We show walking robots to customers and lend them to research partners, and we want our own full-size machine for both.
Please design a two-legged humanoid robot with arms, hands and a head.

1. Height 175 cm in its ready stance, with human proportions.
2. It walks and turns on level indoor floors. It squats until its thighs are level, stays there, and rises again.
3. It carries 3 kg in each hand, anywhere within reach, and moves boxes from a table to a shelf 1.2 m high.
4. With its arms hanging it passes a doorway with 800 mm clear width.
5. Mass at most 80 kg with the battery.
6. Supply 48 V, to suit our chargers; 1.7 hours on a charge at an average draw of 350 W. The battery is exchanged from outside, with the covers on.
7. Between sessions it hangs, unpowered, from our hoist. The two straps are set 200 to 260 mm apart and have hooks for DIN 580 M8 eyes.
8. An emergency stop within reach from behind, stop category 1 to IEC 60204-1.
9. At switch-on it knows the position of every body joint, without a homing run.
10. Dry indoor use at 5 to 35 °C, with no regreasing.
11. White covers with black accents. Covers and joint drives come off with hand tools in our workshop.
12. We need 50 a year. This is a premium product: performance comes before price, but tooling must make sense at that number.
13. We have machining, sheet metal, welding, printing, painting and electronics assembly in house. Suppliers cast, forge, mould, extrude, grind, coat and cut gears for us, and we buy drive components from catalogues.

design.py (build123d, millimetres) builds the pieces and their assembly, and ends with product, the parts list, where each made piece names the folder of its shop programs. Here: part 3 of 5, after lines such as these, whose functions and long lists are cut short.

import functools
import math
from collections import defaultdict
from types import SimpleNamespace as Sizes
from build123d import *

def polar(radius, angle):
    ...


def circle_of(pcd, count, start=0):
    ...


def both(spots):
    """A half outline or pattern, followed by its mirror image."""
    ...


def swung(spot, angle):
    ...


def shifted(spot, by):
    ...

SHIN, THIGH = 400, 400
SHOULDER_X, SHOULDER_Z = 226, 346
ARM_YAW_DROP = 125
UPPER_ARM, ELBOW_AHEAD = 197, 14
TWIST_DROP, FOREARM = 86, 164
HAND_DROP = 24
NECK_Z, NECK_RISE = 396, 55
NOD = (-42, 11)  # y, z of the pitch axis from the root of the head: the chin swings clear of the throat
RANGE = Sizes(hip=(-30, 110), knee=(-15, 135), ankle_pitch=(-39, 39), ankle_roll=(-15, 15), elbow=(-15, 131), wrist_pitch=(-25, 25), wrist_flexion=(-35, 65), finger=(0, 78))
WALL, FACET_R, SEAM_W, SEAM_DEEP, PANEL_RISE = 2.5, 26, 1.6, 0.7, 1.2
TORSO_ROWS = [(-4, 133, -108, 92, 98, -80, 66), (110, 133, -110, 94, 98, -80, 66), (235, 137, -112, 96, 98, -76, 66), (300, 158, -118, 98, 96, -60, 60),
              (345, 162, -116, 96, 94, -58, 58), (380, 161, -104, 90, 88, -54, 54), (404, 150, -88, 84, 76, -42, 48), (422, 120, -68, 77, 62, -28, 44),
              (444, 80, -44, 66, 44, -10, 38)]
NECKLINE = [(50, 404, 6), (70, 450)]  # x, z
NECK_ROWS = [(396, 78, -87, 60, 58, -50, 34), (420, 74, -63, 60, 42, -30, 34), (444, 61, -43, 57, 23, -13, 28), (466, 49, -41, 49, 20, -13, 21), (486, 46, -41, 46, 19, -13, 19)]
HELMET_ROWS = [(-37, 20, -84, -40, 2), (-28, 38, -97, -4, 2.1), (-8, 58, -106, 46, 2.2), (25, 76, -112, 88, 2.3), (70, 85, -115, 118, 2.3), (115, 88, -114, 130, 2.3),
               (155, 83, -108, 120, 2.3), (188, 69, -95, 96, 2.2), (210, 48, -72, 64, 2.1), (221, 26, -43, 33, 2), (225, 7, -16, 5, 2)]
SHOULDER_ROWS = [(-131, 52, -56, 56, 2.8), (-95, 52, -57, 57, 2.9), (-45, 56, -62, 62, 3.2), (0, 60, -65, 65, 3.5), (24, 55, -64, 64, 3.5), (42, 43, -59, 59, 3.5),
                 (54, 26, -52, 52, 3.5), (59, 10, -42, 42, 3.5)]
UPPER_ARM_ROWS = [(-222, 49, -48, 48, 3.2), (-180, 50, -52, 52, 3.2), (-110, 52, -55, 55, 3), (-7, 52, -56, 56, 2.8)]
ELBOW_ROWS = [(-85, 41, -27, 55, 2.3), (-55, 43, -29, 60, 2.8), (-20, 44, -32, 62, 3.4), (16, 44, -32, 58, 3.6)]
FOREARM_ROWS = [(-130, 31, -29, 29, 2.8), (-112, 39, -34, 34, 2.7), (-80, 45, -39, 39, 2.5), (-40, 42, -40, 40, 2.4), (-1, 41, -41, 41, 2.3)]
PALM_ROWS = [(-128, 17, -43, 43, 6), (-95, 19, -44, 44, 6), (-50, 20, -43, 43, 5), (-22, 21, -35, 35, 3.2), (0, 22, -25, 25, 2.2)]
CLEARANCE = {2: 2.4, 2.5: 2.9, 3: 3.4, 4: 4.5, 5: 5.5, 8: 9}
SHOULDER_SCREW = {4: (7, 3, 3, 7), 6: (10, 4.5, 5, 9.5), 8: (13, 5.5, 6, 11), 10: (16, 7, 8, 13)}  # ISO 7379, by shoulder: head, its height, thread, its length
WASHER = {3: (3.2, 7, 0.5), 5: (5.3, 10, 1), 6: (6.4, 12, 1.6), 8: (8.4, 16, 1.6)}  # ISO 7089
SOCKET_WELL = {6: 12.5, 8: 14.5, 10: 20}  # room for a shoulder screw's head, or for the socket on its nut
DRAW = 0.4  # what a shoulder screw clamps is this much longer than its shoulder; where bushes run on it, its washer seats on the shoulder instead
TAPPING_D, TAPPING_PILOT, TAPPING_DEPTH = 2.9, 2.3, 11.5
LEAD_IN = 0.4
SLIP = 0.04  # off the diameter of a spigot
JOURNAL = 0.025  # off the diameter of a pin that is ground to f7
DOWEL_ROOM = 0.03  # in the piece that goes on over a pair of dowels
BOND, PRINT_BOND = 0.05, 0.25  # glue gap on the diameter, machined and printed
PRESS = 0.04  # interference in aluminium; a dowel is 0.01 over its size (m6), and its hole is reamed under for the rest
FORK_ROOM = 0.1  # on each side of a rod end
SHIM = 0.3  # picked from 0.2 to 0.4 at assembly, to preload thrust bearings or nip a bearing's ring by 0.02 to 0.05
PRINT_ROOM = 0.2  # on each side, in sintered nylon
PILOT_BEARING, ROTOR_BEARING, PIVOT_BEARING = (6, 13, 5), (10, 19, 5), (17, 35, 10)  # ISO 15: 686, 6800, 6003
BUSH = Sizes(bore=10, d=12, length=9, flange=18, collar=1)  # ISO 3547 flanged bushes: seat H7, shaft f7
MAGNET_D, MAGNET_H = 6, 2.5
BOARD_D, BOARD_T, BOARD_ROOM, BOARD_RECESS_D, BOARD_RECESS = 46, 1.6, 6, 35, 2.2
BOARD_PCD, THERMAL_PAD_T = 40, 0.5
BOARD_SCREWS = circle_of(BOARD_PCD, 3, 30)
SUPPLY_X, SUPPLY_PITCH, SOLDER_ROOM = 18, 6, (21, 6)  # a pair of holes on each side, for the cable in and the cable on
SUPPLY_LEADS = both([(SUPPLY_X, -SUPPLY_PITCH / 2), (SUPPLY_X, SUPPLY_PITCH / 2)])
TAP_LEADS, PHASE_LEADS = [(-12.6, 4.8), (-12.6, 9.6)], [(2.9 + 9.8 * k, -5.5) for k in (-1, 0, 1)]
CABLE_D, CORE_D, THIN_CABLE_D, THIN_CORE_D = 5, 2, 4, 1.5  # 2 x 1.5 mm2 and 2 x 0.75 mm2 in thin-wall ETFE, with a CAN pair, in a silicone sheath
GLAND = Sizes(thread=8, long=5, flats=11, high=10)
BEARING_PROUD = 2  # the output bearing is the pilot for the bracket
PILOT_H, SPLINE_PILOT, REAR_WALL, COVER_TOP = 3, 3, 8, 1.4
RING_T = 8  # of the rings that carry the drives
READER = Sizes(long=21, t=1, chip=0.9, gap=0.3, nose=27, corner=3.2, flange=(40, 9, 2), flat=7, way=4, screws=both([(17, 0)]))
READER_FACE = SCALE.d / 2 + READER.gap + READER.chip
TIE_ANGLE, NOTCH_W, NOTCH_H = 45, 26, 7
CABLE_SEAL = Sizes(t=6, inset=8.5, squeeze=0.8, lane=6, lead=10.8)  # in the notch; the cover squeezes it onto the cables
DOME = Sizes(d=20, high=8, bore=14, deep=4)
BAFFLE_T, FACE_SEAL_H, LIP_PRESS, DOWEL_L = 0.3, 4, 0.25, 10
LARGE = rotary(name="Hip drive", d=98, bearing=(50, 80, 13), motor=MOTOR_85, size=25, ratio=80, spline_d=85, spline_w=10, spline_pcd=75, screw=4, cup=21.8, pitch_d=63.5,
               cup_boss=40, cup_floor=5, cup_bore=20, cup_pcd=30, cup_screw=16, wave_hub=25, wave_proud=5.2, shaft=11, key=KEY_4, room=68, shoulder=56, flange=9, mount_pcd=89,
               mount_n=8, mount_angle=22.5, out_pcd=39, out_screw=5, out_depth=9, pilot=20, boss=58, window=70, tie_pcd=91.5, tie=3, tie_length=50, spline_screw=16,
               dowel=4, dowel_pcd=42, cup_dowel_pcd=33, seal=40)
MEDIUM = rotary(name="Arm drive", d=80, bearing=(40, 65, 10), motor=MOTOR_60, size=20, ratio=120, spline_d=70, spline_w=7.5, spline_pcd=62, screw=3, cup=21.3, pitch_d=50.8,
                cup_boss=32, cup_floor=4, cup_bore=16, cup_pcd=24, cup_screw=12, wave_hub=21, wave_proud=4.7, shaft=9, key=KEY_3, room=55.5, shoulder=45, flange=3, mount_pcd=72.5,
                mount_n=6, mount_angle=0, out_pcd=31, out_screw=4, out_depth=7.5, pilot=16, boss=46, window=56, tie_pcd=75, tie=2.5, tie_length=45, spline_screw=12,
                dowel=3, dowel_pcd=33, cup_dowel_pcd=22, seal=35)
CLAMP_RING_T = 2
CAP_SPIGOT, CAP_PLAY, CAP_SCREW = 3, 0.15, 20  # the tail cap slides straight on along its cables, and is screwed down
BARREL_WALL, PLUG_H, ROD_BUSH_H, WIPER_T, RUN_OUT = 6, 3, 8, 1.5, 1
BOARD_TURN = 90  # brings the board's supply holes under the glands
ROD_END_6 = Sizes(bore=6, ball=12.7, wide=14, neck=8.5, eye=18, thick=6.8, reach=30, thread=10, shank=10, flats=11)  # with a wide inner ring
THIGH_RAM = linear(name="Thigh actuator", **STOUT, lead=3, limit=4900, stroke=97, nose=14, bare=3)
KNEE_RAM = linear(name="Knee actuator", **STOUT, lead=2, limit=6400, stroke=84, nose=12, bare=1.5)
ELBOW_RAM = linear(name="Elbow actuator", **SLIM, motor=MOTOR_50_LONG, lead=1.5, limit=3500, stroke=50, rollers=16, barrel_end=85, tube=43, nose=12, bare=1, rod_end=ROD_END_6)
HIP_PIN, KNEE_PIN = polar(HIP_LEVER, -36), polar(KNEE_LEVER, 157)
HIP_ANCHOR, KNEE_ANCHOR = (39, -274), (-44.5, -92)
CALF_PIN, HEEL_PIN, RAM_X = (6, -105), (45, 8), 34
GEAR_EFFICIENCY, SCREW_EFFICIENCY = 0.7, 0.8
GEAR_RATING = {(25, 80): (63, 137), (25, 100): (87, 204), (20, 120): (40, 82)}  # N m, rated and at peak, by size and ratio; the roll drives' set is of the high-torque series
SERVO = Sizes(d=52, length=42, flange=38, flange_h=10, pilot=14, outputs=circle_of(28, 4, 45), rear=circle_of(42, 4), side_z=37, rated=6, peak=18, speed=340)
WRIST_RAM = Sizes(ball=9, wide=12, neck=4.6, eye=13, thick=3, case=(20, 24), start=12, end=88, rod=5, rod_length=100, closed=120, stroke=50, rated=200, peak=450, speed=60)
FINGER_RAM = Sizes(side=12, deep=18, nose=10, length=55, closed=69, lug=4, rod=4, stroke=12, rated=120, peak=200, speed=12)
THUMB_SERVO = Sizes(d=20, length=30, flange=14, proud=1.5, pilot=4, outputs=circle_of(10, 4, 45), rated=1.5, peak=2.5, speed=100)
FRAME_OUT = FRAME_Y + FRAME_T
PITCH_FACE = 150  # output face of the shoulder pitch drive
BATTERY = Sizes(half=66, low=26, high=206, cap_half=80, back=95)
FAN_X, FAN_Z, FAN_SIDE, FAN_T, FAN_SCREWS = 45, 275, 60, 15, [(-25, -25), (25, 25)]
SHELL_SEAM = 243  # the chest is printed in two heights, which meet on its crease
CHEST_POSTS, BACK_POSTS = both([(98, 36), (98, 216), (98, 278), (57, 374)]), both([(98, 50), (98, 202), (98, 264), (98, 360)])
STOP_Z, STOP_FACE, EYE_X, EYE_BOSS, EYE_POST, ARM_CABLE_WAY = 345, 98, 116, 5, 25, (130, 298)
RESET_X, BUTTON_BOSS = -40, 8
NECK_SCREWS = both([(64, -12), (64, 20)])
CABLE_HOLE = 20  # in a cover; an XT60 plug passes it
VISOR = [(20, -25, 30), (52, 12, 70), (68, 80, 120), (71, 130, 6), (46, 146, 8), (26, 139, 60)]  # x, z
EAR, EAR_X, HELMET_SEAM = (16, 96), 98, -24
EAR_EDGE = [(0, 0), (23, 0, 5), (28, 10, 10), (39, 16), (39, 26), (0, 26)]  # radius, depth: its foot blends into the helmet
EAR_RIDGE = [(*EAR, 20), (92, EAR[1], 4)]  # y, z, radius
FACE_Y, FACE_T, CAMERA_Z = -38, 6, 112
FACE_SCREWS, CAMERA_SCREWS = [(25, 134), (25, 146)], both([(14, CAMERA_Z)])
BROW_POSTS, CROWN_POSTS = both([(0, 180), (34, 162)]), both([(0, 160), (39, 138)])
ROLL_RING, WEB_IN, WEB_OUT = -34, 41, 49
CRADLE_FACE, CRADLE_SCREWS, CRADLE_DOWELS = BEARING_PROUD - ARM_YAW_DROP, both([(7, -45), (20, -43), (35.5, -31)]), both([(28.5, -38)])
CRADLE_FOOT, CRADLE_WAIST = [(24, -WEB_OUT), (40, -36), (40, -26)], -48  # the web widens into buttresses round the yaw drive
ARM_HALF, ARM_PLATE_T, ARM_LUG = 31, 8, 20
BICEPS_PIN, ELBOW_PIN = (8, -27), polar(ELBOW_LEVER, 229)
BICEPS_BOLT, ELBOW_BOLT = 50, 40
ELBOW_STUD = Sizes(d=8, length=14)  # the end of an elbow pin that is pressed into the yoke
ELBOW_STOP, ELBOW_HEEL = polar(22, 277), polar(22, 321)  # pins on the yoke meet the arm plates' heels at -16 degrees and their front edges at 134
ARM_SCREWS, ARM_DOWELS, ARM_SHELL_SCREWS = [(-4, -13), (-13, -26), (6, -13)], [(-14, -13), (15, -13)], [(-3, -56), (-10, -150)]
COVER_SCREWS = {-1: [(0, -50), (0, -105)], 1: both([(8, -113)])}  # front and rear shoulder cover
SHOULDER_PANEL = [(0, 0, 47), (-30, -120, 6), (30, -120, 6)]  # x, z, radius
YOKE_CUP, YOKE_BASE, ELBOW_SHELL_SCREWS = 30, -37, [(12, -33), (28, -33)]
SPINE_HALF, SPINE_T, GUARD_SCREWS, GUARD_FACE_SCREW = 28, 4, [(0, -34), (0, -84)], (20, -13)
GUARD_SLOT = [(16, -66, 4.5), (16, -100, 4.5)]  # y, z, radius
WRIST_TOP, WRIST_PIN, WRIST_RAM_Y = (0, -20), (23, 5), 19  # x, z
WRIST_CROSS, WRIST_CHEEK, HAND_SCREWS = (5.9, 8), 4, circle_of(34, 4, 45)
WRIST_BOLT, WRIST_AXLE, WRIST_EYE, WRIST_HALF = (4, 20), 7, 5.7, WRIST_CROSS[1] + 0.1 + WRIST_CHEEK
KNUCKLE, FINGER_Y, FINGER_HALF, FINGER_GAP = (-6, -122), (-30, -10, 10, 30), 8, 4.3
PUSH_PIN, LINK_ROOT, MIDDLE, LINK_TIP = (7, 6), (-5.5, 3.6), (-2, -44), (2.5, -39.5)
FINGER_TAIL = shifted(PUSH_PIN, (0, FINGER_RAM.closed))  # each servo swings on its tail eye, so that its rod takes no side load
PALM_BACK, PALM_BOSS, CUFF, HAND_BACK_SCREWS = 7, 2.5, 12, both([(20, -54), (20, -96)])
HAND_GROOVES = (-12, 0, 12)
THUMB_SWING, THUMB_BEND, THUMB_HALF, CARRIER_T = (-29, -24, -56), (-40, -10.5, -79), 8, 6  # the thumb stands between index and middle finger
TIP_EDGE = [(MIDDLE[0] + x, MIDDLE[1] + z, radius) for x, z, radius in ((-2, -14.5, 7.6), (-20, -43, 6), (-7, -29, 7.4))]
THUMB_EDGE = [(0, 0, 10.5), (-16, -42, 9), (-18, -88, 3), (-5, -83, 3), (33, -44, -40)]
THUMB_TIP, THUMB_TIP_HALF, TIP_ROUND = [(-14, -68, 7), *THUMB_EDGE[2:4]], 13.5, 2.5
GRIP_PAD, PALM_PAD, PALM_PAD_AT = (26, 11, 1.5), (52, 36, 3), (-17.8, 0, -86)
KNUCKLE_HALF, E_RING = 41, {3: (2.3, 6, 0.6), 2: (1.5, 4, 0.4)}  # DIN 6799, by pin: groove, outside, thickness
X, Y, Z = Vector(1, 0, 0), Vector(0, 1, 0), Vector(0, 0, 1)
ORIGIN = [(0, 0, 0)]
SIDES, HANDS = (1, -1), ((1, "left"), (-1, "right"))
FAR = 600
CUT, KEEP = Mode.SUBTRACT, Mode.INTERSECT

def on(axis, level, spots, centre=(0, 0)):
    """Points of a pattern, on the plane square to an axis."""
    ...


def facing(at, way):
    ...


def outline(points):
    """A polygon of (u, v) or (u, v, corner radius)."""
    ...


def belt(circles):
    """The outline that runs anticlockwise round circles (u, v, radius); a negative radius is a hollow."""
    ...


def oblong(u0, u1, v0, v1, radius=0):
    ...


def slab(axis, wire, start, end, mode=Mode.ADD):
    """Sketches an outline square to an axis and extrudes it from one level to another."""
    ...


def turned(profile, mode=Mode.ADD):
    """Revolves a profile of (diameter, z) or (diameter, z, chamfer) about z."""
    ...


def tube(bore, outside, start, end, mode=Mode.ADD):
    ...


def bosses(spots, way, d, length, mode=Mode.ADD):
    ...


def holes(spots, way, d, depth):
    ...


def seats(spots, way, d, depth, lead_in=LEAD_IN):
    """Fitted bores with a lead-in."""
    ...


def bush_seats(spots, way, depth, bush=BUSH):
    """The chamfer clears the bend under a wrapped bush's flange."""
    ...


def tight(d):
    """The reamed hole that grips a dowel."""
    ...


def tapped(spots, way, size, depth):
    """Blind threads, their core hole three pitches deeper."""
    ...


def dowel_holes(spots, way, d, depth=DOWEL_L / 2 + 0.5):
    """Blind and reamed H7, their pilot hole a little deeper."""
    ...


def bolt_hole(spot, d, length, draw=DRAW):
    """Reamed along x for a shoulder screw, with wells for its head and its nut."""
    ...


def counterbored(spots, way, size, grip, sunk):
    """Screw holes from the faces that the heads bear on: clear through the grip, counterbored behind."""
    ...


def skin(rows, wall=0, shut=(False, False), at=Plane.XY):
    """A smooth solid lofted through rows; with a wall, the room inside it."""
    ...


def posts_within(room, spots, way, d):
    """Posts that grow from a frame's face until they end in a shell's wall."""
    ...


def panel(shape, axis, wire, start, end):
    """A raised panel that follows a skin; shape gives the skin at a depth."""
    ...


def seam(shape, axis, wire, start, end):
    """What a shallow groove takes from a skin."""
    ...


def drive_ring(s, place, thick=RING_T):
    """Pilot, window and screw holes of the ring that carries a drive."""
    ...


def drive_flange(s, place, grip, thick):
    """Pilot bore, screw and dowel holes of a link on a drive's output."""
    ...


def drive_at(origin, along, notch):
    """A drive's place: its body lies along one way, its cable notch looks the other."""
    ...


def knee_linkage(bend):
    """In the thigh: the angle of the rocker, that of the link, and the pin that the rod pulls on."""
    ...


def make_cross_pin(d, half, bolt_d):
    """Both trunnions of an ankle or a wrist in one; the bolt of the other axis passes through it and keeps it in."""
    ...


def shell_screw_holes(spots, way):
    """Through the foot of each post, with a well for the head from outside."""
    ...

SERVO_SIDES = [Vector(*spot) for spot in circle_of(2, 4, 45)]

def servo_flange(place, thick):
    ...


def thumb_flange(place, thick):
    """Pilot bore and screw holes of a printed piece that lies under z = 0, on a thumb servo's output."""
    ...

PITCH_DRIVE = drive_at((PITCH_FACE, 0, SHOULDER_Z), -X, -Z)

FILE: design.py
@functools.cache
def torso_shell():
    neck = [(z, half + 0.6, front - 0.6, back + 0.6, *rest) for z, half, front, back, *rest in NECK_ROWS]
    with BuildPart() as part:
        add(skin(TORSO_ROWS))
        add(skin(TORSO_ROWS, WALL, (False, True)), mode=CUT)
        add(skin(neck), mode=CUT)
        slab("y", outline(both(NECKLINE)), -FAR, 0, CUT)
        holes([(-FAR / 2, 0, SHOULDER_Z)], X, 92, FAR)
        holes(on("z", NECK_Z, both([(EYE_X, 0)])), Z, 22, FAR)
        slab("x", outline([(-96, -5), (-60, 20, 60), (FAR, 12), (FAR, -5)]), -FAR, FAR, CUT)  # the hem rises over the hips
    return part.part


def posts_of(spots, upper):
    return [spot for spot in spots if (spot[1] > SHELL_SEAM) == upper]


def torso_quarter(side, upper, spots):
    add(torso_shell())
    slab("x", oblong(side * 0.1, side * FAR, SHELL_SEAM + 0.1 * upper, FAR if upper else -FAR), -FAR, FAR, KEEP)
    add(posts_within(skin(TORSO_ROWS, WALL / 2), on("y", side * FRAME_OUT, spots), side * Y, 10))


def make_chest_shell(upper):
    spots = posts_of(CHEST_POSTS, upper)
    with BuildPart() as part:
        torso_quarter(-1, upper, spots)
        holes(on("y", -FRAME_OUT, spots), -Y, TAPPING_PILOT, TAPPING_DEPTH)
    return part.part


def make_back_shell(upper):
    spots, b = posts_of(BACK_POSTS, upper), BATTERY
    with BuildPart() as part:
        torso_quarter(1, upper, spots)
        shell_screw_holes(on("y", FRAME_OUT, spots), Y)
        if upper:
            for x, boss, hole in ((0, 40, 22.4), (RESET_X, 22, 12.2)):
                bosses([(x, STOP_FACE, STOP_Z)], -Y, boss, BUTTON_BOSS)
                holes([(x, STOP_FACE, STOP_Z)], -Y, hole, BUTTON_BOSS)
            holes(on("y", FRAME_OUT, both([ARM_CABLE_WAY])), Y, CABLE_HOLE, FAR)
            with Locations(*[(side * FAN_X, STOP_FACE, FAN_Z + 9 * k) for side in SIDES for k in range(-2, 4)]):  # vents
                Box(56, 20, 4, mode=CUT)
        else:
            slab("y", oblong(-b.cap_half - 1, b.cap_half + 1, -50, b.high + 5, 13), FRAME_OUT, FAR, CUT)
    return part.part


# ==== Neck and head

NECK_YAW = drive_at((0, 0, 0), -Z, Y)
NECK_PITCH = drive_at((SERVO.length / 2, *NOD), -X, Y + Z)


@functools.cache
def make_neck_cover():
    with BuildPart() as part:
        add(skin(NECK_ROWS))
        with BuildPart(mode=CUT):
            add(skin(NECK_ROWS, WALL))
            for x, y in NECK_SCREWS:
                slab("z", oblong(0.9 * x, 2 * x, y - 5, y + 5), NECK_Z - 1, NECK_Z + 2 * WALL, CUT)
        slab("x", outline([(-FAR, 440), (-40, 472), (22, 478, 20), (36, 490), (-FAR, 490)]), -FAR, FAR, CUT)
        shell_screw_holes(on("z", NECK_Z, NECK_SCREWS), Z)
        slab("x", oblong(-FAR, FAR, -FAR, FAR), 0.1, FAR, KEEP)
    return part.part


def make_neck_post():
    face, radius = -SERVO.length / 2, SERVO.d / 2
    with BuildPart() as part:
        slab("z", belt([(0, 0, 20), (face - 8, 20, 0), (face - 8, -20, 0)]), 0, 6)
        slab("x", belt([(NOD[0], NECK_RISE + NOD[1], radius), (-28, 32, -8), (-20, 6, 0), (20, 6, 0)]), face - 8, face)
        servo_flange(NECK_YAW, 6)
        holes([(Pos(0, 0, NECK_RISE) * NECK_PITCH * Pos(x, y, SERVO.length)).position for x, y in SERVO.rear], -X, CLEARANCE[3], 8)
    return part.part


def make_head_arm():
    inner = SERVO.length / 2
    with BuildPart() as part:
        slab("x", belt([(*NOD, 20), (FACE_Y + 12, 146, 6), (FACE_Y, 152, 0), (FACE_Y - 40, 96, -40)]), inner, inner + 8)
        servo_flange(NECK_PITCH, 8)
        tapped(on("y", FACE_Y, FACE_SCREWS), Y, 4, 8)
    return part.part


def make_face_plate():
    with BuildPart() as part:
        slab("y", outline(both([(46, CAMERA_Z - 12, 6), (46, 166, 8), (12, 188, 8)])), FACE_Y - FACE_T, FACE_Y)
        holes(on("y", FACE_Y, FACE_SCREWS), -Y, CLEARANCE[4], FACE_T)
        holes(on("y", FACE_Y, CAMERA_SCREWS), -Y, CLEARANCE[3], FACE_T)
        counterbored(on("y", FACE_Y - 3, BROW_POSTS), -Y, 3, 3, 3)
        holes(on("y", FACE_Y, CROWN_POSTS), -Y, 3, FACE_T)
    return part.part


@functools.cache
def helmet():
    with BuildPart() as part:
        add(skin(HELMET_ROWS))
        add(skin(HELMET_ROWS, WALL, (True, True)), mode=CUT)
        slab("x", outline([(-80, -60), (-72, -25, 14), (10, -4, 120), (FAR / 4, 62), (FAR / 4, -60)]), -FAR, FAR, CUT)  # the jaw line
    return part.part


def make_visor():
    with BuildPart() as part:
        add(helmet())
        slab("y", outline(both(VISOR)).offset_2d(-PRINT_BOND / 2), -FAR, HELMET_SEAM, KEEP)
    return part.part


def make_helmet_front():
    feet = on("y", FACE_Y - FACE_T, BROW_POSTS)
    with BuildPart() as part:
        add(helmet())
        slab("y", oblong(-FAR, FAR, -FAR, FAR), -FAR, HELMET_SEAM, KEEP)
        slab("y", outline(both(VISOR)), -FAR, 0, CUT)
        add(posts_within(skin(HELMET_ROWS, WALL / 2), feet, -Y, 8))
        holes(feet, -Y, TAPPING_PILOT, TAPPING_DEPTH)
    return part.part


def make_helmet_rear():
    feet = on("y", FACE_Y, CROWN_POSTS)
    with BuildPart() as ears:
        for side in SIDES:
            with BuildSketch(Plane((side * EAR_X, *EAR), x_dir=Z, z_dir=-side * Y)) as sketch:
                add(Face(outline(EAR_EDGE)))
            revolve(sketch.sketch, axis=Axis((0, *EAR), X))
        add(skin(HELMET_ROWS, WALL / 2), mode=CUT)
    with BuildPart() as part:
        add(helmet())
        slab("y", oblong(-FAR, FAR, -FAR, FAR), HELMET_SEAM + 0.2, FAR, KEEP)
        add(panel(functools.partial(skin, HELMET_ROWS), "x", belt(EAR_RIDGE), -FAR, FAR))
        add(ears.part)
        add(posts_within(skin(HELMET_ROWS, WALL / 2), feet, Y, 10))
        shell_screw_holes(feet, Y)
    return part.part


# ==== Arms

SHOULDER_ROLL = drive_at((0, ROLL_RING, 0), Y, X)
ARM_YAW = drive_at((0, 0, -ARM_YAW_DROP), Z, Y)
YOKE_GRIP = 24


def make_shoulder_yoke():
    """About the shoulder's centre: from the pitch drive's output to the ring of the roll drive."""
    face, half = ROLL_RING + BEARING_PROUD, MEDIUM.boss / 2
    with BuildPart() as part:
        slab("y", belt([(0, 0, WEB_IN), (-WEB_OUT, 15, 0), (-WEB_OUT, -15, 0)]), face - RING_T, face + RING_T)
        slab("y", oblong(-WEB_IN, FAR, -FAR, FAR), face, 0, CUT)
        slab("x", belt([(0, 0, half), (face + RING_T, half, 0), (face + RING_T, -half, 0)]), -WEB_OUT, -WEB_IN)
        bosses([(-WEB_OUT, 0, 0)], -X, MEDIUM.boss, SHOULDER_X - PITCH_FACE - WEB_OUT)
        drive_ring(MEDIUM, SHOULDER_ROLL)
        drive_flange(MEDIUM, Pos(-SHOULDER_X, 0, -SHOULDER_Z) * PITCH_DRIVE, YOKE_GRIP, SHOULDER_X - PITCH_FACE - WEB_IN)
    return part.part

def make_cradle_web():
    """From the roll drive's output down to the ring of the yaw drive."""
    half, wide = MEDIUM.boss / 2, CRADLE_FOOT[-1][0]
    with BuildPart() as part:
        slab("z", outline(both(CRADLE_FOOT)), CRADLE_FACE, CRADLE_WAIST)
        slab("y", outline(both([(wide, CRADLE_FACE), (wide, CRADLE_FACE + 16), (half, CRADLE_WAIST)])), -FAR, FAR, KEEP)
        holes([(0, 0, CRADLE_FACE)], Z, 2 * WEB_IN - 1, FAR)
        slab("y", belt([(0, 0, half), (-half, CRADLE_FACE, 0), (half, CRADLE_FACE, 0)]), -WEB_OUT, -WEB_IN)
        bosses([(0, -WEB_IN, 0)], Y, MEDIUM.boss, WEB_IN + ROLL_RING)
        drive_flange(MEDIUM, SHOULDER_ROLL, 10, WEB_OUT + ROLL_RING)
        holes(on("y", -WEB_IN, COVER_SCREWS[-1]), -Y, 3, WEB_OUT - WEB_IN)
        tapped(on("z", CRADLE_FACE, CRADLE_SCREWS), Z, 4, 9.5)
        dowel_holes(on("z", CRADLE_FACE, CRADLE_DOWELS), Z, 4, DOWEL_L / 2 + 1)
    return part.part


def make_cradle_ring():
    ring, foot = (0, 0, WEB_IN + 1), 4.5 - WEB_OUT
    with BuildPart() as part:
        slab("z", belt([ring, (14, WEB_OUT, 0), (-14, WEB_OUT, 0), ring, *both([(-35.5, -31, 6), (-22, foot, 6)])]), CRADLE_FACE - RING_T, CRADLE_FACE)
        slab("y", oblong(-14, 14, CRADLE_FACE, CRADLE_FACE + 16), WEB_IN, WEB_OUT)
        drive_ring(MEDIUM, ARM_YAW)
        counterbored(on("z", CRADLE_FACE - 4, CRADLE_SCREWS), Z, 4, 4, 4)
        dowel_holes(on("z", CRADLE_FACE, CRADLE_DOWELS), -Z, 4 + DOWEL_ROOM, DOWEL_L / 2 - 0.5)
        holes(on("y", WEB_IN, COVER_SCREWS[1]), Y, 3, WEB_OUT - WEB_IN)
    return part.part


@functools.cache
def shoulder_shell():
    with BuildPart() as part:
        add(skin(SHOULDER_ROWS))
        add(skin(SHOULDER_ROWS, WALL, (False, True)), mode=CUT)
        slab("y", outline([(0, 0), polar(200, 13), (200, 200), (-200, 200), polar(200, 232)]), -25, 25, CUT)  # the yoke swings in this slot
    return part.part


@functools.cache
def make_shoulder_cover(side):
    feet = on("y", side * WEB_OUT, COVER_SCREWS[side])
    with BuildPart() as part:
        add(shoulder_shell())
        slab("y", oblong(-FAR, FAR, -FAR, FAR), 6 + side * 0.1, side * FAR, KEEP)
        add(panel(functools.partial(skin, SHOULDER_ROWS), "y", belt(SHOULDER_PANEL), 0, side * FAR))
        add(posts_within(skin(SHOULDER_ROWS, WALL / 2), feet, side * Y, 10))
        shell_screw_holes(feet, side * Y)
        if side > 0:
            holes(ORIGIN, Y, GLAND.flats + 5, FAR)  # the arm's cable comes in on the roll axis
    return part.part


def make_arm_head():
    """On the yaw drive's output: carries the side plates and the elbow actuator's tail."""
    with BuildPart() as part:
        slab("z", oblong(-ARM_HALF, ARM_HALF, -24, 24, 4), -14, -7)
        bosses(ORIGIN, -Z, MEDIUM.boss, 7)
        for side in SIDES:
            slab("x", belt([(*BICEPS_PIN, 9.5), (16, -18, 4), (20, -14, 0), (-19, -14, 0), (*ARM_SCREWS[1], 6)]), side * ARM_LUG, side * ARM_HALF)
            tapped(on("x", side * ARM_HALF, ARM_SCREWS), -side * X, 4, 7)
            dowel_holes(on("x", side * ARM_HALF, ARM_DOWELS), -side * X, 4, DOWEL_L / 2 + 1)
        drive_flange(MEDIUM, Location(), 10, 14)
        bolt_hole(BICEPS_PIN, ELBOW_RAM.joint[0], BICEPS_BOLT)
    return part.part


def make_arm_plate(side):
    inner, outer = side * ARM_HALF, side * (ARM_HALF + ARM_PLATE_T)
    with BuildPart() as part:
        slab("x", belt([(14, -13, 6), (-13, -13, 6), (-ELBOW_AHEAD, -UPPER_ARM, 13), (*BICEPS_PIN, 12.5)]), inner, outer)
        slab("x", Pos(-ELBOW_AHEAD, -UPPER_ARM) * belt([(0, 0, 7), (*ELBOW_HEEL, 5)]), inner, outer)
        fillet([edge for edge in part.edges().filter_by(Axis.X) if edge.is_interior], 3.3)
        holes(on("x", inner, [BICEPS_PIN]), side * X, SOCKET_WELL[ELBOW_RAM.joint[0]], ARM_PLATE_T)
        dowel_holes(on("x", inner, ARM_DOWELS), side * X, 4 + DOWEL_ROOM, DOWEL_L / 2 - 0.5)
        slab("x", belt([(-4, -76, 8), (-9, -132, 7)]), inner, outer, CUT)
        bush_seats([(inner, -ELBOW_AHEAD, -UPPER_ARM)], side * X, ARM_PLATE_T)
        counterbored(on("x", inner + side * 4, ARM_SCREWS), -side * X, 4, 4, 4)
        holes(on("x", inner, ARM_SHELL_SCREWS), side * X, 3, ARM_PLATE_T)
    return part.part


UPPER_ARM_SIDE_VIEW = [(-80, 0), (-80, -122), (-40, -126, 10), (-39, -150, 20), (-26, -166, 20), (-26, -216, 12), (16, -218, 20), (36, -180, 20), (80, -174), (80, 0)]  # y, z
ELBOW_SIDE_VIEW = [(-60, -100), (80, -100), (80, 0), (21, 4, 4), (17, -12, 20), (-10, -42, 20), (-12, -74, 12), (-60, -76)]
UPPER_ARM_CORNER, ELBOW_CORNER = [(12, -121), (60, -121), (60, -160), (48, -160), (43, -124, 19)], [(2, -78), (42, -75, 24), (45, -44), (60, -44), (60, -78)]  # x, z: they round the crook's opening


def arm_half_shell(rows, side_view, corner, feet):
    # A left half
    with BuildPart() as part:
        add(skin(rows))
        add(skin(rows, WALL), mode=CUT)
        with BuildPart(mode=KEEP):
            slab("x", outline(side_view), 0.1, FAR)
            slab("y", outline(corner), -FAR, 0)
        add(posts_within(skin(rows, WALL / 2), feet, X, 10))
        shell_screw_holes(feet, X)
    return part.part


@functools.cache
def make_upper_arm_shell():
    return arm_half_shell(UPPER_ARM_ROWS, UPPER_ARM_SIDE_VIEW, UPPER_ARM_CORNER, on("x", ARM_HALF + ARM_PLATE_T, ARM_SHELL_SCREWS))


def make_elbow_yoke():
    half, gap, floor = YOKE_CUP - 0.1, ROD_END_6.wide / 2 + FORK_ROOM, SERVO.length - TWIST_DROP
    front, back = ELBOW_AHEAD - YOKE_CUP, ELBOW_AHEAD + YOKE_CUP
    with BuildPart() as part:
        slab("x", belt([(0, 0, 11), (*ELBOW_PIN, 8), (front, floor, 0), (back, floor, 0), (back, YOKE_BASE, 0)]), -half, half)
        slab("y", oblong(-gap, gap, YOKE_BASE, FAR), -FAR, FAR, CUT)
        with BuildSketch(Plane.XY.offset(floor)):
            with Locations((0, ELBOW_AHEAD)):
                RegularPolygon(half, 8, major_radius=False, rotation=22.5)
        extrude(amount=-10)
        seats([(0, ELBOW_AHEAD, floor - 10)], Z, SERVO.d + SLIP, 10)
        for way in SERVO_SIDES:
            holes([(0, ELBOW_AHEAD, SERVO.side_z - TWIST_DROP)], way, CLEARANCE[3], YOKE_CUP)
        seats(on("x", half, [ELBOW_STOP]), -X, tight(6), 2 * half)
        bolt_hole(ELBOW_PIN, ROD_END_6.bore, ELBOW_BOLT)
        for side in SIDES:
            seats([(side * half, 0, 0)], -side * X, ELBOW_STUD.d, half)
            tapped(on("x", side * half, ELBOW_SHELL_SCREWS), -side * X, 3, 7)
    return part.part


def make_elbow_pin(journal=BUSH.bore - JOURNAL):
    """Its stud passes freely through the bush and is pressed into the yoke up to the shoulder at z = 0."""
    stud, top = ELBOW_STUD.d + PRESS, BUSH.length + 0.5
    with BuildPart() as part:
        turned([(0, -ELBOW_STUD.length), (stud, -ELBOW_STUD.length, 0.6), (stud, 0), (journal, 0, 0.3), (journal, top, LEAD_IN), (0, top)])
    return part.part


@functools.cache
def make_elbow_shell():
    return arm_half_shell(ELBOW_ROWS, ELBOW_SIDE_VIEW, ELBOW_CORNER, on("x", YOKE_CUP - 0.1, ELBOW_SHELL_SCREWS))


def make_forearm_spine():
    gap = WRIST_CROSS[0] + 0.1
    fork = gap + WRIST_CHEEK
    with BuildPart() as part:
        slab("y", outline(both([(fork, 22 - FOREARM), (SPINE_HALF, -96, 20), (SPINE_HALF, -6)])), -SPINE_T, SPINE_T)
        slab("y", oblong(-13, 13, -100, -36, 9), -SPINE_T, SPINE_T, CUT)
        slab("x", outline(both([(7, -FOREARM - 7, 7), (7, 22 - FOREARM)])), -fork, fork)
        slab("y", oblong(-gap, gap, -FAR, 17 - FOREARM, 4.5), -FAR, FAR, CUT)
        slab("z", oblong(-SPINE_HALF, SPINE_HALF, -SPINE_HALF, SPINE_HALF, SPINE_HALF - SPINE_T), -6, 0)
        reach = WRIST_RAM_Y - WRIST_RAM.wide / 2
        bosses(on("y", -reach, [WRIST_TOP]), Y, 8, 2 * reach)
        servo_flange(Location(), 6)
        holes([(-fork, 0, -FOREARM)], X, WRIST_BOLT[0], 2 * fork)
        holes(on("y", -SPINE_T, both([GUARD_FACE_SCREW])), Y, 3, 2 * SPINE_T)
        for side in SIDES:
            tapped(on("y", side * reach, [WRIST_TOP]), -side * Y, 3, 9)
            tapped(on("x", side * SPINE_HALF, GUARD_SCREWS), -side * X, 3, 7)
    return part.part


def make_forearm_guard():
    feet, face_foot = on("x", SPINE_HALF, GUARD_SCREWS), on("y", SPINE_T, [GUARD_FACE_SCREW])
    with BuildPart() as part:
        add(skin(FOREARM_ROWS))
        add(skin(FOREARM_ROWS, WALL), mode=CUT)
        slab("y", outline(both([(29, -114, 14), (31, -26, 12)])), -FAR, FAR, CUT)
        slab("x", oblong(-FAR, FAR, -FAR, FAR), 0.1, FAR, KEEP)
        for side in SIDES:
            slab("x", belt([(side * y, z, radius) for y, z, radius in GUARD_SLOT]), 0, FAR, CUT)
        add(posts_within(skin(FOREARM_ROWS, WALL / 2), feet, X, 10))
        shell_screw_holes(feet, X)
        add(posts_within(skin(FOREARM_ROWS, WALL / 2), face_foot, Y, 10))
        shell_screw_holes(face_foot, Y)
    return part.part


def make_wrist_cross():
    """It runs on a bolt through the forearm's fork, and the wrist pin passes through it."""
    half, long = WRIST_CROSS
    with BuildPart() as part:
        slab("y", oblong(-half, half, -5, 5, 1), -long, long)
        holes([(-half, 0, 0)], X, WRIST_BOLT[0] + 0.02, 2 * half)
        seats([(0, long, 0)], -Y, WRIST_AXLE, 2 * long)
    return part.part


def make_wrist_pin():
    return make_cross_pin(WRIST_AXLE, WRIST_HALF, WRIST_BOLT[0])


def make_wrist_yoke():
    gap, top, reach = WRIST_CROSS[1] + 0.1, 4 - HAND_DROP, WRIST_RAM_Y - WRIST_RAM.wide / 2
    x, z = WRIST_PIN
    with BuildPart() as part:
        slab("z", belt([(0, 0, 22), (x + 4.5, -reach, 0), (x + 4.5, reach, 0)]), -HAND_DROP, top)
        slab("y", belt([(x, z, 4.5), (x - 4.5, top, 0), (x + 4.5, top, 0)]), -reach, reach)
        for side in SIDES:
            slab("y", belt([(0, 0, WRIST_EYE), (-WRIST_EYE, top, 0), (WRIST_EYE, top, 0)]), side * gap, side * WRIST_HALF)
            tapped(on("y", side * reach, [WRIST_PIN]), -side * Y, 3, 9)
        seats([(0, WRIST_HALF, 0)], -Y, WRIST_AXLE + 0.02, 2 * WRIST_HALF)
        holes(on("z", top, HAND_SCREWS), -Z, CLEARANCE[3], 4)
    return part.part


# ==== Hands

FINGER_SERVO_Z = KNUCKLE[1] + PUSH_PIN[1] + FINGER_RAM.nose
HAND_BOARD = (-22, 22, -40, -16)


@functools.cache
def make_palm():
    s, t = FINGER_RAM, THUMB_SERVO
    (x, y, z), (tail_x, tail_z), room = THUMB_SWING, shifted(KNUCKLE, FINGER_TAIL), 2 * PRINT_ROOM
    with BuildPart() as part:
        add(skin(PALM_ROWS))
        slab("x", oblong(-FAR, FAR, -FAR, 0.2 - CUFF), PALM_BACK, FAR, CUT)
        bosses(on("x", PALM_BACK, HAND_BACK_SCREWS), X, 7, PALM_BOSS)
        with BuildPart():  # the ball of the thumb
            slab("z", belt([(x, y, t.d / 2 + WALL), (-8, y + 10, 14)]), z, z + t.length + 8)
            fillet(edges().group_by(Axis.Z)[-1], 7)
        holes([(x, y, z + t.length)], -Z, t.d + PRINT_BOND, FAR)
        slab("x", oblong(*HAND_BOARD, 2), -2, PALM_BACK, CUT)
        holes([(PALM_BACK, y + 6, z + t.length + 2)], -X, 6, PALM_BACK - x)  # ways for the thumb's leads
        holes([(PALM_BACK, 18, -30)], -X, 5, FAR)
        for across in FINGER_Y:
            half, lug = s.side / 2 + room, s.lug / 2 + PRINT_ROOM
            slab("x", oblong(across - half, across + half, FINGER_SERVO_Z - 2 * room, FINGER_SERVO_Z + s.length + room), PALM_BACK - s.deep - room, PALM_BACK, CUT)
            slab("x", oblong(across - lug, across + lug, FINGER_SERVO_Z, tail_z + 3 + room), tail_x - 3 - room, PALM_BACK, CUT)
            slab("x", oblong(across - 3, across + 3, -FAR, FINGER_SERVO_Z), -2, PALM_BACK, CUT)
            slab("x", oblong(across - FINGER_HALF - 0.3, across + FINGER_HALF + 0.3, -FAR, KNUCKLE[1] + 14), -FAR, FAR, CUT)
        holes(on("y", -FAR / 2, [(0, 0), FINGER_TAIL], KNUCKLE), Y, 3 + PRINT_BOND, FAR)
        holes(on("y", -FAR / 2, [LINK_ROOT], KNUCKLE), Y, 2 + PRINT_BOND, FAR)
        for side in SIDES:  # flats for the pins' rings
            slab("y", oblong(-FAR, KNUCKLE[0] + 5, -FAR, KNUCKLE[1] + 8, 3), side * KNUCKLE_HALF, side * FAR, CUT)
            slab("y", oblong(tail_x - 4, FAR, tail_z - 4, tail_z + 4, 3), side * KNUCKLE_HALF, side * FAR, CUT)
        long, wide = (size / 2 + PRINT_ROOM for size in PALM_PAD[:2])
        slab("x", Pos(*PALM_PAD_AT[1:]) * oblong(-long, long, -wide, wide, 3), PALM_PAD_AT[0], -FAR, CUT)
        holes(on("z", 0, HAND_SCREWS), -Z, TAPPING_PILOT, CUFF - 2)
        holes(on("x", PALM_BACK + PALM_BOSS, HAND_BACK_SCREWS), -X, TAPPING_PILOT, TAPPING_DEPTH)
    return part.part


def make_hand_back():
    feet = on("x", PALM_BACK + PALM_BOSS, HAND_BACK_SCREWS)
    with BuildPart() as part:
        add(skin(PALM_ROWS))
        add(skin(PALM_ROWS, 2, (True, False)), mode=CUT)
        slab("x", oblong(-FAR, FAR, -FAR, -CUFF), PALM_BACK, FAR, KEEP)
        add(posts_within(skin(PALM_ROWS, 1), feet, X, 12))  # the finger servos swing under the posts
        shell_screw_holes(feet, X)
        holes([(PALM_BACK, 0, -20)], X, 7, FAR)  # cable
        for y in HAND_GROOVES:
            add(seam(functools.partial(skin, PALM_ROWS), "x", oblong(y - SEAM_W / 2, y + SEAM_W / 2, -118, -36), PALM_BACK, FAR), mode=CUT)
    return part.part


def make_hand_controller():
    y0, y1, z0, z1 = HAND_BOARD
    with BuildPart() as part:
        slab("x", oblong(y0 + 8, y1 - 8, z0 + 0.5, z1 - 0.5, 2), -2, 4)
    return part.part


def make_finger_base():
    with BuildPart() as part:
        slab("y", belt([(0, 0, 5), (-5.2, -5.6, -2.5), (-2, -19, 7), (*MIDDLE, 6), (2, -28, 6), (*PUSH_PIN, 3.2)]), -FINGER_HALF, FINGER_HALF)
        chamfer(part.edges().group_by(Axis.Y)[0] + part.edges().group_by(Axis.Y)[-1], 1.2)
        slab("y", outline([(-20, 20), (-20, -22), (-5.5, -22), (-4, -35), (-20, -35), (-20, -60), (20, -60), (20, -29), (4.8, -29), (3, -11), (20, -11), (20, 20)]), -FINGER_GAP, FINGER_GAP, CUT)
        holes(on("y", -FINGER_HALF, [PUSH_PIN]), Y, 2.2, FAR)
        holes(on("y", -FINGER_HALF, [(0, 0)]), Y, 3.2, FAR)
        holes(on("y", -FINGER_HALF, [MIDDLE]), Y, 2, FAR)
    return part.part


def make_finger_tip():
    x, z = MIDDLE
    with BuildPart() as part:
        slab("y", belt(TIP_EDGE), -FINGER_HALF, FINGER_HALF)
        fillet(part.edges().group_by(Axis.Y)[0] + part.edges().group_by(Axis.Y)[-1], TIP_ROUND)
        slab("y", belt([(x, z, 5), (x - 2, z - 14.5, 5), (*LINK_TIP, 2.6)]), 0.3 - FINGER_GAP, FINGER_GAP - 0.3)
        slab("y", oblong(-FAR, FAR, z - 10, 0), -1, 1, CUT)
        holes(on("y", -FINGER_HALF, [MIDDLE]), Y, 2.3, FAR)
        holes(on("y", -FINGER_HALF, [LINK_TIP]), Y, 2, FAR)
    return part.part


def make_finger_link():
    with BuildPart() as part:
        slab("y", belt([(*LINK_ROOT, 1.4), (*LINK_TIP, 1.4)]), -0.75, 0.75)
        bosses(on("y", -0.75, [LINK_ROOT, LINK_TIP]), Y, 5.2, 1.5)
        holes(on("y", -0.75, [LINK_ROOT, LINK_TIP]), Y, 2.2, 1.5)
    return part.part


@functools.cache
def make_thumb_carrier():
    t, (x, y, z) = THUMB_SERVO, THUMB_SWING
    with BuildPart() as part:
        slab("z", belt([(x, y, 8), (THUMB_BEND[0], THUMB_BEND[1] + 11, 7)]), z - t.proud - CARRIER_T, z - t.proud)
        slab("y", belt([(THUMB_BEND[0], THUMB_BEND[2], t.d / 2 + WALL), (THUMB_BEND[0], z - 8, 6)]), THUMB_BEND[1], THUMB_BEND[1] + t.length + 2)
        holes([THUMB_BEND], Y, t.d + PRINT_BOND, t.length)
        holes([THUMB_BEND], Y, 6, FAR)
        thumb_flange(Pos(x, y, z - t.proud), CARRIER_T)
    return part.part


def make_thumb():
    """About its bending axis, midway between its sides."""
    with BuildPart() as part:
        slab("y", belt(THUMB_EDGE), -THUMB_HALF, THUMB_HALF)
        fillet(part.edges().group_by(Axis.Y)[0] + part.edges().group_by(Axis.Y)[-1], TIP_ROUND)
        with BuildPart():
            slab("y", belt(THUMB_TIP), -THUMB_TIP_HALF, THUMB_TIP_HALF)
            fillet(edges().group_by(Axis.Y)[0] + edges().group_by(Axis.Y)[-1], TIP_ROUND)
        for side in SIDES:
            thumb_flange(Plane((0, side * THUMB_HALF, 0), x_dir=Z, z_dir=side * Y).location, THUMB_HALF)
    return part.part


def make_pad(long, wide, thick):
    with BuildPart() as part:
        slab("z", oblong(-long / 2, long / 2, -wide / 2, wide / 2, 3), 0, thick)
    return part.part


def flank(a, b):
    """The middle of the straight side that runs from one circle of a finger's outline to the next, looking outward."""
    angle = math.degrees(math.atan2(b[1] - a[1], b[0] - a[0]) - math.acos((a[2] - b[2]) / math.dist(a[:2], b[:2])))
    (u, v), (x, z, radius) = polar(1, angle), ((p + q) / 2 for p, q in zip(a, b))
    return Plane((x + radius * u, 0, z + radius * v), x_dir=(-v, 0, u), z_dir=(u, 0, v)).location


def make_hinge_pin(d):
    groove, _, thick = E_RING[d]
    with BuildPart() as part:
        turned([(0, -KNUCKLE_HALF - 2), (d, -KNUCKLE_HALF - 2, 0.2), (d, KNUCKLE_HALF + 2, 0.2), (0, KNUCKLE_HALF + 2)])
        for side in SIDES:
            tube(groove, d + 1, side * KNUCKLE_HALF, side * (KNUCKLE_HALF + thick + SLIP), CUT)
    return part.part


def make_e_ring(d):
    groove, outside, thick = E_RING[d]
    with BuildPart() as part:
        tube(groove, outside, 0, thick)
        slab("z", oblong(0, outside, -0.42 * groove, 0.42 * groove), 0, thick, CUT)
    return part.part


# ==== Putting it together

places, bodies = defaultdict(list), defaultdict(list)
joins, joints, loops, couples, drives, cables, tools = [], [], [], [], [], [], []
frames, plugs = {}, {}
FLIP = Rot(0, 180, 0)
ACROSS = Rot(0, 90, 0)  # lays a piece's z along x
NOTCH_CABLES = {"hip roll": 2, "arm yaw": 3}  # the other rotary drives have one


def point(frame, *local):
    return [round(v, 4) for v in (frame * Pos(*local)).position]


def heading(frame, way):
    return [round(v, 6) for v in (frame * Pos(way)).position - frame.position]


def copy(piece, body, place):
    places[piece].append(place)
    bodies[body].append(f"{piece}-{len(places[piece])}")
    return bodies[body][-1]


class Bench:
    """The steps that build one group, in their order."""

    def __init__(self, name):
        self.name, self.steps = name, []

    def step(self, names, frame=None, way=None, travel=150):
        self.steps.append({"put": names} | ({"from": heading(frame, way), "travel": travel} if way else {}))

    def by_way_of(self, frame, *moves):
        """The last step comes in by several straight moves, given from its place outward."""
        self.steps[-1] = {"put": self.steps[-1]["put"], "path": [heading(frame, move) for move in moves]}

    def put(self, piece, body, frame, way=None, travel=150, **joined):
        name = copy(piece, body, frame)
        self.step([name], frame, way, travel)
        joins.extend([name, other, how] for how, other in joined.items())
        return name

    def mount(self, group, frame=None, way=None, travel=150):
        self.steps.append({"group": group.name, "steps": group.steps})
        self.step(["@" + group.name], frame, way, travel)

    def screws(self, piece, body, frame, spots, way, travel=60):
        """Screws whose heads bear at the spots and look along way."""
        names = [copy(piece, body, frame * facing(spot, way)) for spot in spots]
        self.step(names, frame, way, travel)
        return names

    def dowels(self, d, body, frame, spots, way, seat):
        """Pins of size m6, pressed into their seat's reamed holes."""
        joins.extend([name, seat, "press"] for name in self.screws(f"Dowel {d}x{DOWEL_L}", body, frame, spots, way))

    def bearing(self, piece, inner_body, outer_body, frame, way, shaft=None, housing=None, travel=60, how="press"):
        # Seats are k5 on shafts and K7 in housings, drawn at the nominal size; a ring that a nose goes over is only a push fit
        rings = [copy(piece + " inner ring", inner_body, frame), copy(piece + " outer ring", outer_body, frame)]
        self.step(rings, frame, way, travel)
        joins.extend([ring, seat, how] for ring, seat in zip(rings, (shaft, housing)) if seat)
        return rings


def joint(name, parent, child, frame, axis, limits=None, drawn=0, kind="hinge"):
    """Limits are the controller's, which also keeps the limbs apart, and count from the straight pose; drawn is where the joint stands now."""
    joints.append({"name": name, "type": kind, "on": parent, "moves": child, "at": point(frame, 0, 0, 0), "axis": heading(frame, axis)}
                  | ({"range": [round(limit - drawn, 2) for limit in sorted(limits)]} if limits else {}))


def via(body, frame, spot, way):
    return [body, point(frame, *spot), heading(frame, Vector(way).normalized())]


def cable(d, *through):
    cables.append({"d": d, "finish": "black rubber", "through": list(through)})


def motor_leads(body, board, m, way, winding):
    """From the winding under the board, through the lead way, to the phase pads; the thermistor's two thin wires go with them and aren't drawn."""
    for (u, v), (x, y), slant in zip(circle_of(1.16 * m.lead, 3, 150), PHASE_LEADS, (0, -0.9, -0.3)):
        cable(m.lead, via(body, board, (u, way + v, -winding), Z), via(body, board, (u, way + v, -1), Z), via(body, board, (u + x / 8, way + v - 7, 6), (x / 30, -1, 0)),
              via(body, board, (x, y, BOARD_T + m.lead / 2), (slant, -1, 0)))


def cores(d, *runs):
    """Plus and minus. Where a sheath ends in a drive, its CAN pair goes on to the board's plug and isn't drawn."""
    cables.extend({"d": d, "finish": f"{colour} plastic", "through": run} for colour, run in zip(("red", "black"), runs))


def notch_cores(body, board, side, start):
    """Round the board's rim, one over the other, to the supply holes on one side."""
    wide, (_, front), (_, rear) = BOARD_D / 2 + 4, *SUPPLY_LEADS[:2]
    cores(CORE_D, *([via(body, board, (side * CABLE_SEAL.lane, start, z), -Y), via(body, board, (side * 16, 22, z), (side, -0.6, 0)), via(body, board, (side * wide, y + 9, z), -Y),
                     via(body, board, (side * SUPPLY_X, y, BOARD_T + CORE_D / 2), -side * X)] for y, z in ((front, NOTCH_H / 2 + 1), (rear, NOTCH_H / 2 - 1))))


def fit_board(bench, body, board):
    bench.put("Thermal pad", body, board * Pos(0, 0, -THERMAL_PAD_T), Z)
    bench.put("Driver board", body, board, Z)
    bench.screws("Screw M2x5", body, board, on("z", BOARD_T, BOARD_SCREWS), Z)


def rotary_drive(s, name, fixed, moving, at, drawn):
    """Builds one drive; its output belongs to the moving link."""
    bench, out, reader, shaft, cam, motor = (Bench(f"{name} {part}") for part in ("drive", "output", "reader", "rotor", "wave generator", "motor"))
    domed, count = name.endswith("shoulder roll"), NOTCH_CABLES.get(name.partition(" ")[2], 1)
    rotor, m, output = name + " rotor", s.motor, at * Rot(0, 0, drawn)
    housing = bench.put(f"{s.name} gear housing", fixed, at)
    hub = out.put(f"{s.name} output hub", moving, output)
    out.put(f"{s.name} inner shim", moving, output * Pos(0, 0, s.bearing[2]), -Z)
    out.bearing(f"{s.name} bearing", moving, fixed, at, -Z, hub, housing)
    out.put(f"{s.name} outer shim", fixed, at * Pos(0, 0, s.bearing[2]), Z)
    out.put("Encoder ring", moving, output * Pos(0, 0, s.track), Z, glue=hub)
    bench.mount(out, at, -Z)
    track, reader_end = at * Pos(0, 0, s.track), s.reader_flat + READER.flange[2]
    holder = reader.put(f"{s.name} reader holder", fixed, track)
    reader.put("Encoder board", fixed, track * Pos(0, READER_FACE + READER.t, 0) * Rot(90, 0, 0), Z, 20, glue=holder)
    bench.mount(reader, at, Y, 40)
    bench.screws("Screw M2x5", fixed, track, on("y", reader_end, READER.screws), Y)
    bench.dowels(s.dowel, moving, output, on("z", s.cup_dowel_0, s.cup_dowels), Z, hub)
    cup = bench.put(f"{s.gear} flexspline", moving, output, Z)
    bench.put(f"{s.name} clamp ring", moving, output * Pos(0, 0, s.hub_top + s.cup_floor), Z)
    bench.screws(f"Screw M{s.screw}x{s.cup_screw}", moving, output, on("z", s.hub_top + s.cup_floor + CLAMP_RING_T, s.cup_screws), Z)
    bench.put(f"{s.gear} circular spline", fixed, at, Z)
    spindle = shaft.put(f"{s.name} rotor shaft", rotor, at)
    magnets = shaft.put(f"Rotor {m.name}", rotor, at * Pos(0, 0, s.stack_0), Z, glue=spindle)
    shaft.put(f"{s.name} key", rotor, at, Y)
    seal = cam.put(f"{s.name} face seal", rotor, at * Pos(0, 0, s.spline_1 + BAFFLE_T))
    cam.put(f"{s.name} baffle", fixed, at * Pos(0, 0, s.spline_1), -Z)
    wave = cam.put(f"{s.gear} wave generator", rotor, at, -Z, press=seal, glue=spindle)
    shaft.mount(cam, at, -Z)
    shaft.bearing("Pilot bearing", rotor, moving, at * Pos(0, 0, s.hub_top + PILOT_H - PILOT_BEARING[2]), -Z, spindle, hub)
    shaft.bearing("Rotor bearing", rotor, fixed, at * Pos(0, 0, s.rear_bearing), Z, spindle)
    shaft.put("Encoder magnet", rotor, at * Pos(0, 0, s.wall + ROTOR_BEARING[2] - MAGNET_H), Z, glue=spindle)
    bench.mount(shaft, at, Z)
    bench.screws(f"Screw M{s.screw}x{s.spline_screw}", fixed, at, on("z", s.spline_1 + BAFFLE_T, s.spline_screws), Z)
    bench.put("Rotor shim", fixed, at * Pos(0, 0, s.rear_bearing + ROTOR_BEARING[2]), Z, 20)
    bench.put("Wave washer", fixed, at * Pos(0, 0, s.rear_bearing + ROTOR_BEARING[2] + SHIM), Z, 20)
    case = motor.put(f"{s.name} motor housing", fixed, at)
    stator = motor.put(f"Stator {m.name}", fixed, at * Pos(0, 0, s.stack_0), -Z, glue=case)
    bench.mount(motor, at, Z)
    board, rim, g, side = at * Pos(0, 0, s.back), s.d / 2, CABLE_SEAL, -1 if name.startswith("right") else 1
    fit_board(bench, fixed, board)
    bench.put(f"Cable seal {count}", fixed, board * Pos(0, rim - g.inset + g.t / 2, 0) * Rot(0, 0, 90 + 90 * side), Z, glue=case)
    bench.put("Shoulder roll cover" if domed else f"{s.name} cover", fixed, at, Z)
    bench.screws(f"Screw M{s.tie}x{s.tie_length}", fixed, at, on("z", s.top - s.tie - 1, s.ties), Z)
    motor_leads(fixed, board, m, m.d / 2 - 5, REAR_WALL + 1)
    lead, inner, outer = -side * g.lead, rim - g.inset, rim - g.inset + g.t
    cable(1.2, via(fixed, at, (0, READER_FACE + READER.t, s.track), Y), via(fixed, at, (0, rim - 1, s.track), Y), via(fixed, at, (0, rim + 4, s.track + 5), Z), via(fixed, board, (lead, rim + 3.5, -1), Z),
          via(fixed, board, (lead, outer + 1, NOTCH_H / 2), -Y), via(fixed, board, (lead, inner, NOTCH_H / 2), -Y), via(fixed, board, (4, 20, BOARD_T + 1.4), (4 - lead, -12, 0)))
    for end, lane in list(zip(["out"] if domed else ["in", "out", "tap"], (side, -side, 0)))[:count]:
        plugs[f"{name} {end}"] = [via(fixed, board, (lane * g.lane, y, NOTCH_H / 2), Y) for y in (inner, outer)]
        if lane:
            notch_cores(fixed, board, lane, inner)
        else:
            cores(THIN_CORE_D, *([via(fixed, board, (0, inner, z), -Y), via(fixed, board, (-7, 22, z + 1), (-1, -1, 0)), via(fixed, board, (*hole, BOARD_T + 1), (0, -1, -0.4))]
                                 for hole, z in zip(TAP_LEADS, (4.3, 2.7))))
    if domed:
        crown = s.top + DOME.high
        bench.put("Cable gland", fixed, at * Pos(0, 0, crown), Z, 30)
        plugs[f"{name} in"] = [via(fixed, at, (0, 0, z), Z) for z in (crown - GLAND.long, crown + GLAND.high)]
        cores(CORE_D, *([via(fixed, at, (0, y / 3, crown - GLAND.long), -Z), via(fixed, board, (side * 7, y / 2, 5.6), side * X),
                         via(fixed, board, (side * SUPPLY_X, y, BOARD_T + CORE_D / 2), (side, 0, -0.8))] for _, y in SUPPLY_LEADS[:2]))
    joint(rotor, fixed, rotor, at, Z)
    couples.append({"follows": rotor, "drive": name, "ratio": -s.ratio, "between": [wave, cup], "unit": True})
    rated, peak = (min(round(torque * s.ratio * GEAR_EFFICIENCY), limit) for torque, limit in zip((m.torque, m.peak), GEAR_RATING[s.size, s.ratio]))
    drives.append({"joint": name, "by": [stator, magnets], "rated": rated, "peak": peak, "speed": round(6 * m.rpm / s.ratio), "brake": False})
    return bench, hub


def rod_arms(tail, pin_at, limits):
    """The shortest and the longest arm of a push rod in a joint's range: what it travels for a radian. pin_at gives its pin at an angle."""
    arms = [abs(math.dist(tail, pin_at(angle + 0.5)) - math.dist(tail, pin_at(angle - 0.5))) / math.radians(1) for angle in range(limits[0], limits[1] + 1)]
    return min(arms), max(arms)


def lever_arms(tail, pin, limits, sense=-1):
    """The same for a plain lever; tail and pin are given from the joint."""
    return rod_arms(tail, lambda angle: swung(pin, sense * angle), limits)


ARMS = Sizes(hip=lever_arms(HIP_ANCHOR, HIP_PIN, RANGE.hip, 1),
             knee=rod_arms(KNEE_ANCHOR, lambda bend: knee_linkage(bend)[2], RANGE.knee),
             ankle_pitch=lever_arms(shifted(CALF_PIN, (0, SHIN)), HEEL_PIN, RANGE.ankle_pitch),
             ankle_roll=lever_arms((RAM_X, CALF_PIN[1] + SHIN), (RAM_X, HEEL_PIN[1]), RANGE.ankle_roll),
             elbow=lever_arms(shifted(BICEPS_PIN, (ELBOW_AHEAD, UPPER_ARM)), ELBOW_PIN, RANGE.elbow),
             wrist_flexion=lever_arms(shifted(WRIST_TOP, (0, FOREARM)), WRIST_PIN, RANGE.wrist_flexion),
             wrist_pitch=lever_arms((WRIST_RAM_Y, WRIST_TOP[1] + FOREARM), (WRIST_RAM_Y, WRIST_PIN[1]), RANGE.wrist_pitch),
             finger=lever_arms(FINGER_TAIL, PUSH_PIN, RANGE.finger))


def lever_drive(name, by, rated, peak, speed, arms, other=None):
    """What a push rod's force (N) and speed (mm/s) give anywhere in the joint's range; two rods share an ankle or a wrist."""
    gain = (2 if other else 1) * min(arms) / 1000
    drives.append({"joint": name, "by": by, "rated": round(rated * gain, 2), "peak": round(peak * gain, 2), "speed": round(math.degrees(speed / max(arms))), "brake": False}
                  | ({"with": other} if other else {}))

def linear_actuator(s, name, link, link_frame, tail, lever, lever_frame, pin, arms, other=None, inlet=-1, feeds_on=False):
    """Builds one actuator between a pivot on a link and a pin on the next link's lever; its cable comes in at the front (-1) or the rear (1)."""
    start, end = Vector(point(link_frame, *tail)), Vector(point(lever_frame, *pin))
    rises = math.copysign(1, (end - start).dot(Vector(heading(link_frame, Z))))
    at = Plane(origin=start, x_dir=heading(link_frame, inlet * rises * X), z_dir=end - start).location
    out, kind = (end - start).length - s.eye, "ball" if other else "hinge"
    barrel_body, rod_body, rotor, m, e = name + " barrel", name + " rod", name + " rotor", s.motor, s.rod_end
    bench, screw, nose, cap = (Bench(f"{name} {part}") for part in ("actuator", "screw", "nose", "cap"))
    barrel = bench.put(f"{(THIGH_RAM if s is KNEE_RAM else s).name} barrel", barrel_body, at)
    nut, rod = copy(f"{s.name} nut", rotor, at), copy(f"{s.name} rod", rod_body, at * Pos(0, 0, out))
    bench.bearing(f"{s.cap} thrust bearing", rotor, barrel_body, at * Pos(0, 0, s.nut_0), Z, nut, barrel, 120)
    stator = bench.put(f"Stator {m.name}", barrel_body, at * Pos(0, 0, s.stack_0), Z, glue=barrel)
    screw.step([nut, rod])
    magnets = screw.put(f"Rotor {m.name}", rotor, at * Pos(0, 0, s.stack_0), -Z, glue=nut)
    snout = nose.put(f"{s.name} nose", barrel_body, at)
    screw.bearing(f"{s.cap} thrust bearing", rotor, barrel_body, at * Pos(0, 0, s.nut_1 - s.bearing[2]), Z, nut, snout, 200)
    plug = screw.put(f"{s.cap} magnet plug", rotor, at * Pos(0, 0, s.nut_0), -Z, glue=nut)
    screw.put("Encoder magnet", rotor, at * Pos(0, 0, s.nut_0 - 3), -Z, glue=plug)
    bench.mount(screw, at, Z)
    bench.put(f"{s.cap} nose shim", barrel_body, at * Pos(0, 0, s.barrel_end), Z, 250)
    bush = nose.put(f"{s.cap} rod bush", barrel_body, at * Pos(0, 0, s.tip - WIPER_T - ROD_BUSH_H), Z, press=snout)
    nose.put(f"{s.cap} rod wiper", barrel_body, at * Pos(0, 0, s.tip - WIPER_T), Z, glue=bush)
    bench.mount(nose, at, Z, 250)
    board = at * Pos(0, 0, s.board) * Rot(0, 0, BOARD_TURN) * FLIP
    fit_board(bench, barrel_body, board)
    lid = cap.put(f"{s.cap} tail cap", barrel_body, at)
    cap.bearing(f"{s.cap} tail bearing", link, barrel_body, at * ACROSS, Z, housing=lid, how="glue")
    for (_, y), which, side in zip(s.cable_ways, ("in", "out" * feeds_on), SIDES):
        cap.put("Cable gland" if which else "Blanking plug", barrel_body, at * Pos(0, y, s.cap_0) * FLIP, Z, 40)
        if which:
            plugs[f"{name} {which}"] = [via(barrel_body, at, (0, y, z), -Z) for z in (s.cap_0 + GLAND.long, s.cap_0 - GLAND.high)]
            runs = [(Vector(x / 3, y, s.cap_0 + GLAND.long), Vector(x, side * SUPPLY_X, s.board - BOARD_T)) for x in (SUPPLY_PITCH / 2, -SUPPLY_PITCH / 2)]
            cores(CORE_D, *([via(barrel_body, at, spot, hole - mouth) for spot in (mouth, hole)] for mouth, hole in runs))
    bench.mount(cap, at, -Z)
    bench.screws(f"Screw M{s.screw}x{CAP_SCREW}", barrel_body, at, on("z", s.cap_0 + s.scallop, s.cap_screws), -Z)
    eye = at * Pos(0, 0, s.eye + out) * Rot(0, -90, 0)
    bench.put(f"Thin nut M{e.bore}", rod_body, at * Pos(0, 0, s.tip + s.bare + out), Z, 40)  # locks the rod end once its eye is in line with the tail's
    ball = copy(f"Rod end M{e.bore} ball", lever, eye)
    bench.step([copy(f"Rod end M{e.bore}", rod_body, eye), ball], at, Z, 40)
    motor_leads(barrel_body, board, m, s.lead_way, s.stack_0 - m.coil - s.board)
    joint(name + " pivot", link, barrel_body, at, X, (-14, 14), kind=kind)
    joint(name + " stroke", barrel_body, rod_body, at, Z, (0, s.stroke), out, "slide")
    joint(rotor, barrel_body, rotor, at, Z)
    loops.append({"between": [rod_body, lever], "at": list(end), "axis": heading(at, X)} | ({"type": "ball"} if kind == "ball" else {}))
    couples.append({"follows": rotor, "drive": name + " stroke", "ratio": -360 / s.lead, "between": [nut, rod], "unit": True})
    gain = 2000 * math.pi * SCREW_EFFICIENCY / s.lead
    lever_drive(name, [stator, magnets], round(m.torque * gain, -1), min(m.peak * gain, s.limit), m.rpm * s.lead / 60, arms, other)
    return Sizes(bench=bench, at=at, body=barrel_body, size=s)


def carry_drive(bench, s, name, fixed, moving, at, drawn=0, sideways=False):
    """Sets a drive into its ring, screws it fast, and gives its output the dowels for the next link."""
    drive, hub = rotary_drive(s, name, fixed, moving, at, drawn)
    bench.mount(drive, at, Z)
    if sideways:
        bench.by_way_of(at, 10 * Z, sideways * 150 * X)
    bench.screws("Screw M4x10", fixed, at, on("z", BEARING_PROUD - 3.6, s.mounts), -Z)
    bench.dowels(s.dowel, moving, at * Rot(0, 0, drawn), on("z", DOWEL_L / 2, s.dowels), -Z, hub)


def on_output(bench, s, body, at, grip):
    bench.screws(f"Screw M{s.out_screw}x{grip + (8 if s is LARGE else 6)}", body, at, on("z", -grip, s.outputs), -Z)


def shell_screws(bench, body, frame, feet, way):
    bench.screws("Button screw M3x8", body, frame, [Vector(foot) + way * WALL for foot in feet], way, 40)


def pin(bench, d, length, body, frame, start, way, seat, kind="Dowel"):
    """A pin that is pressed in against way until its inner end stands at start."""
    return bench.put(f"{kind} {d}x{length}", body, frame * facing(start, way), Z, length + 30, press=seat)


def bolt(bench, d, length, body, frame, spot, side=1, draw=DRAW, slipped=None):
    """A shoulder screw along x with its washer and lock nut; it comes out again for service. Where there is no room behind them, these two are slipped in first from one side."""
    size, way = SHOULDER_SCREW[d][2], side * X
    head, seat = (on("x", face * (length + draw) / 2, [spot])[0] for face in (side, -side))
    stack = [(f"Washer M{size}", seat, -way, slipped), (f"Lock nut M{size}", seat - way * WASHER[size][2], -way, slipped)]
    stack.insert(0 if slipped is None else len(stack), (f"Shoulder screw {d}x{length}", head, way, None))
    for piece, start, looks, aside in stack:
        bench.step([copy(piece, body, frame * facing(start, looks))], frame, looks if aside is None else aside, length + 40)
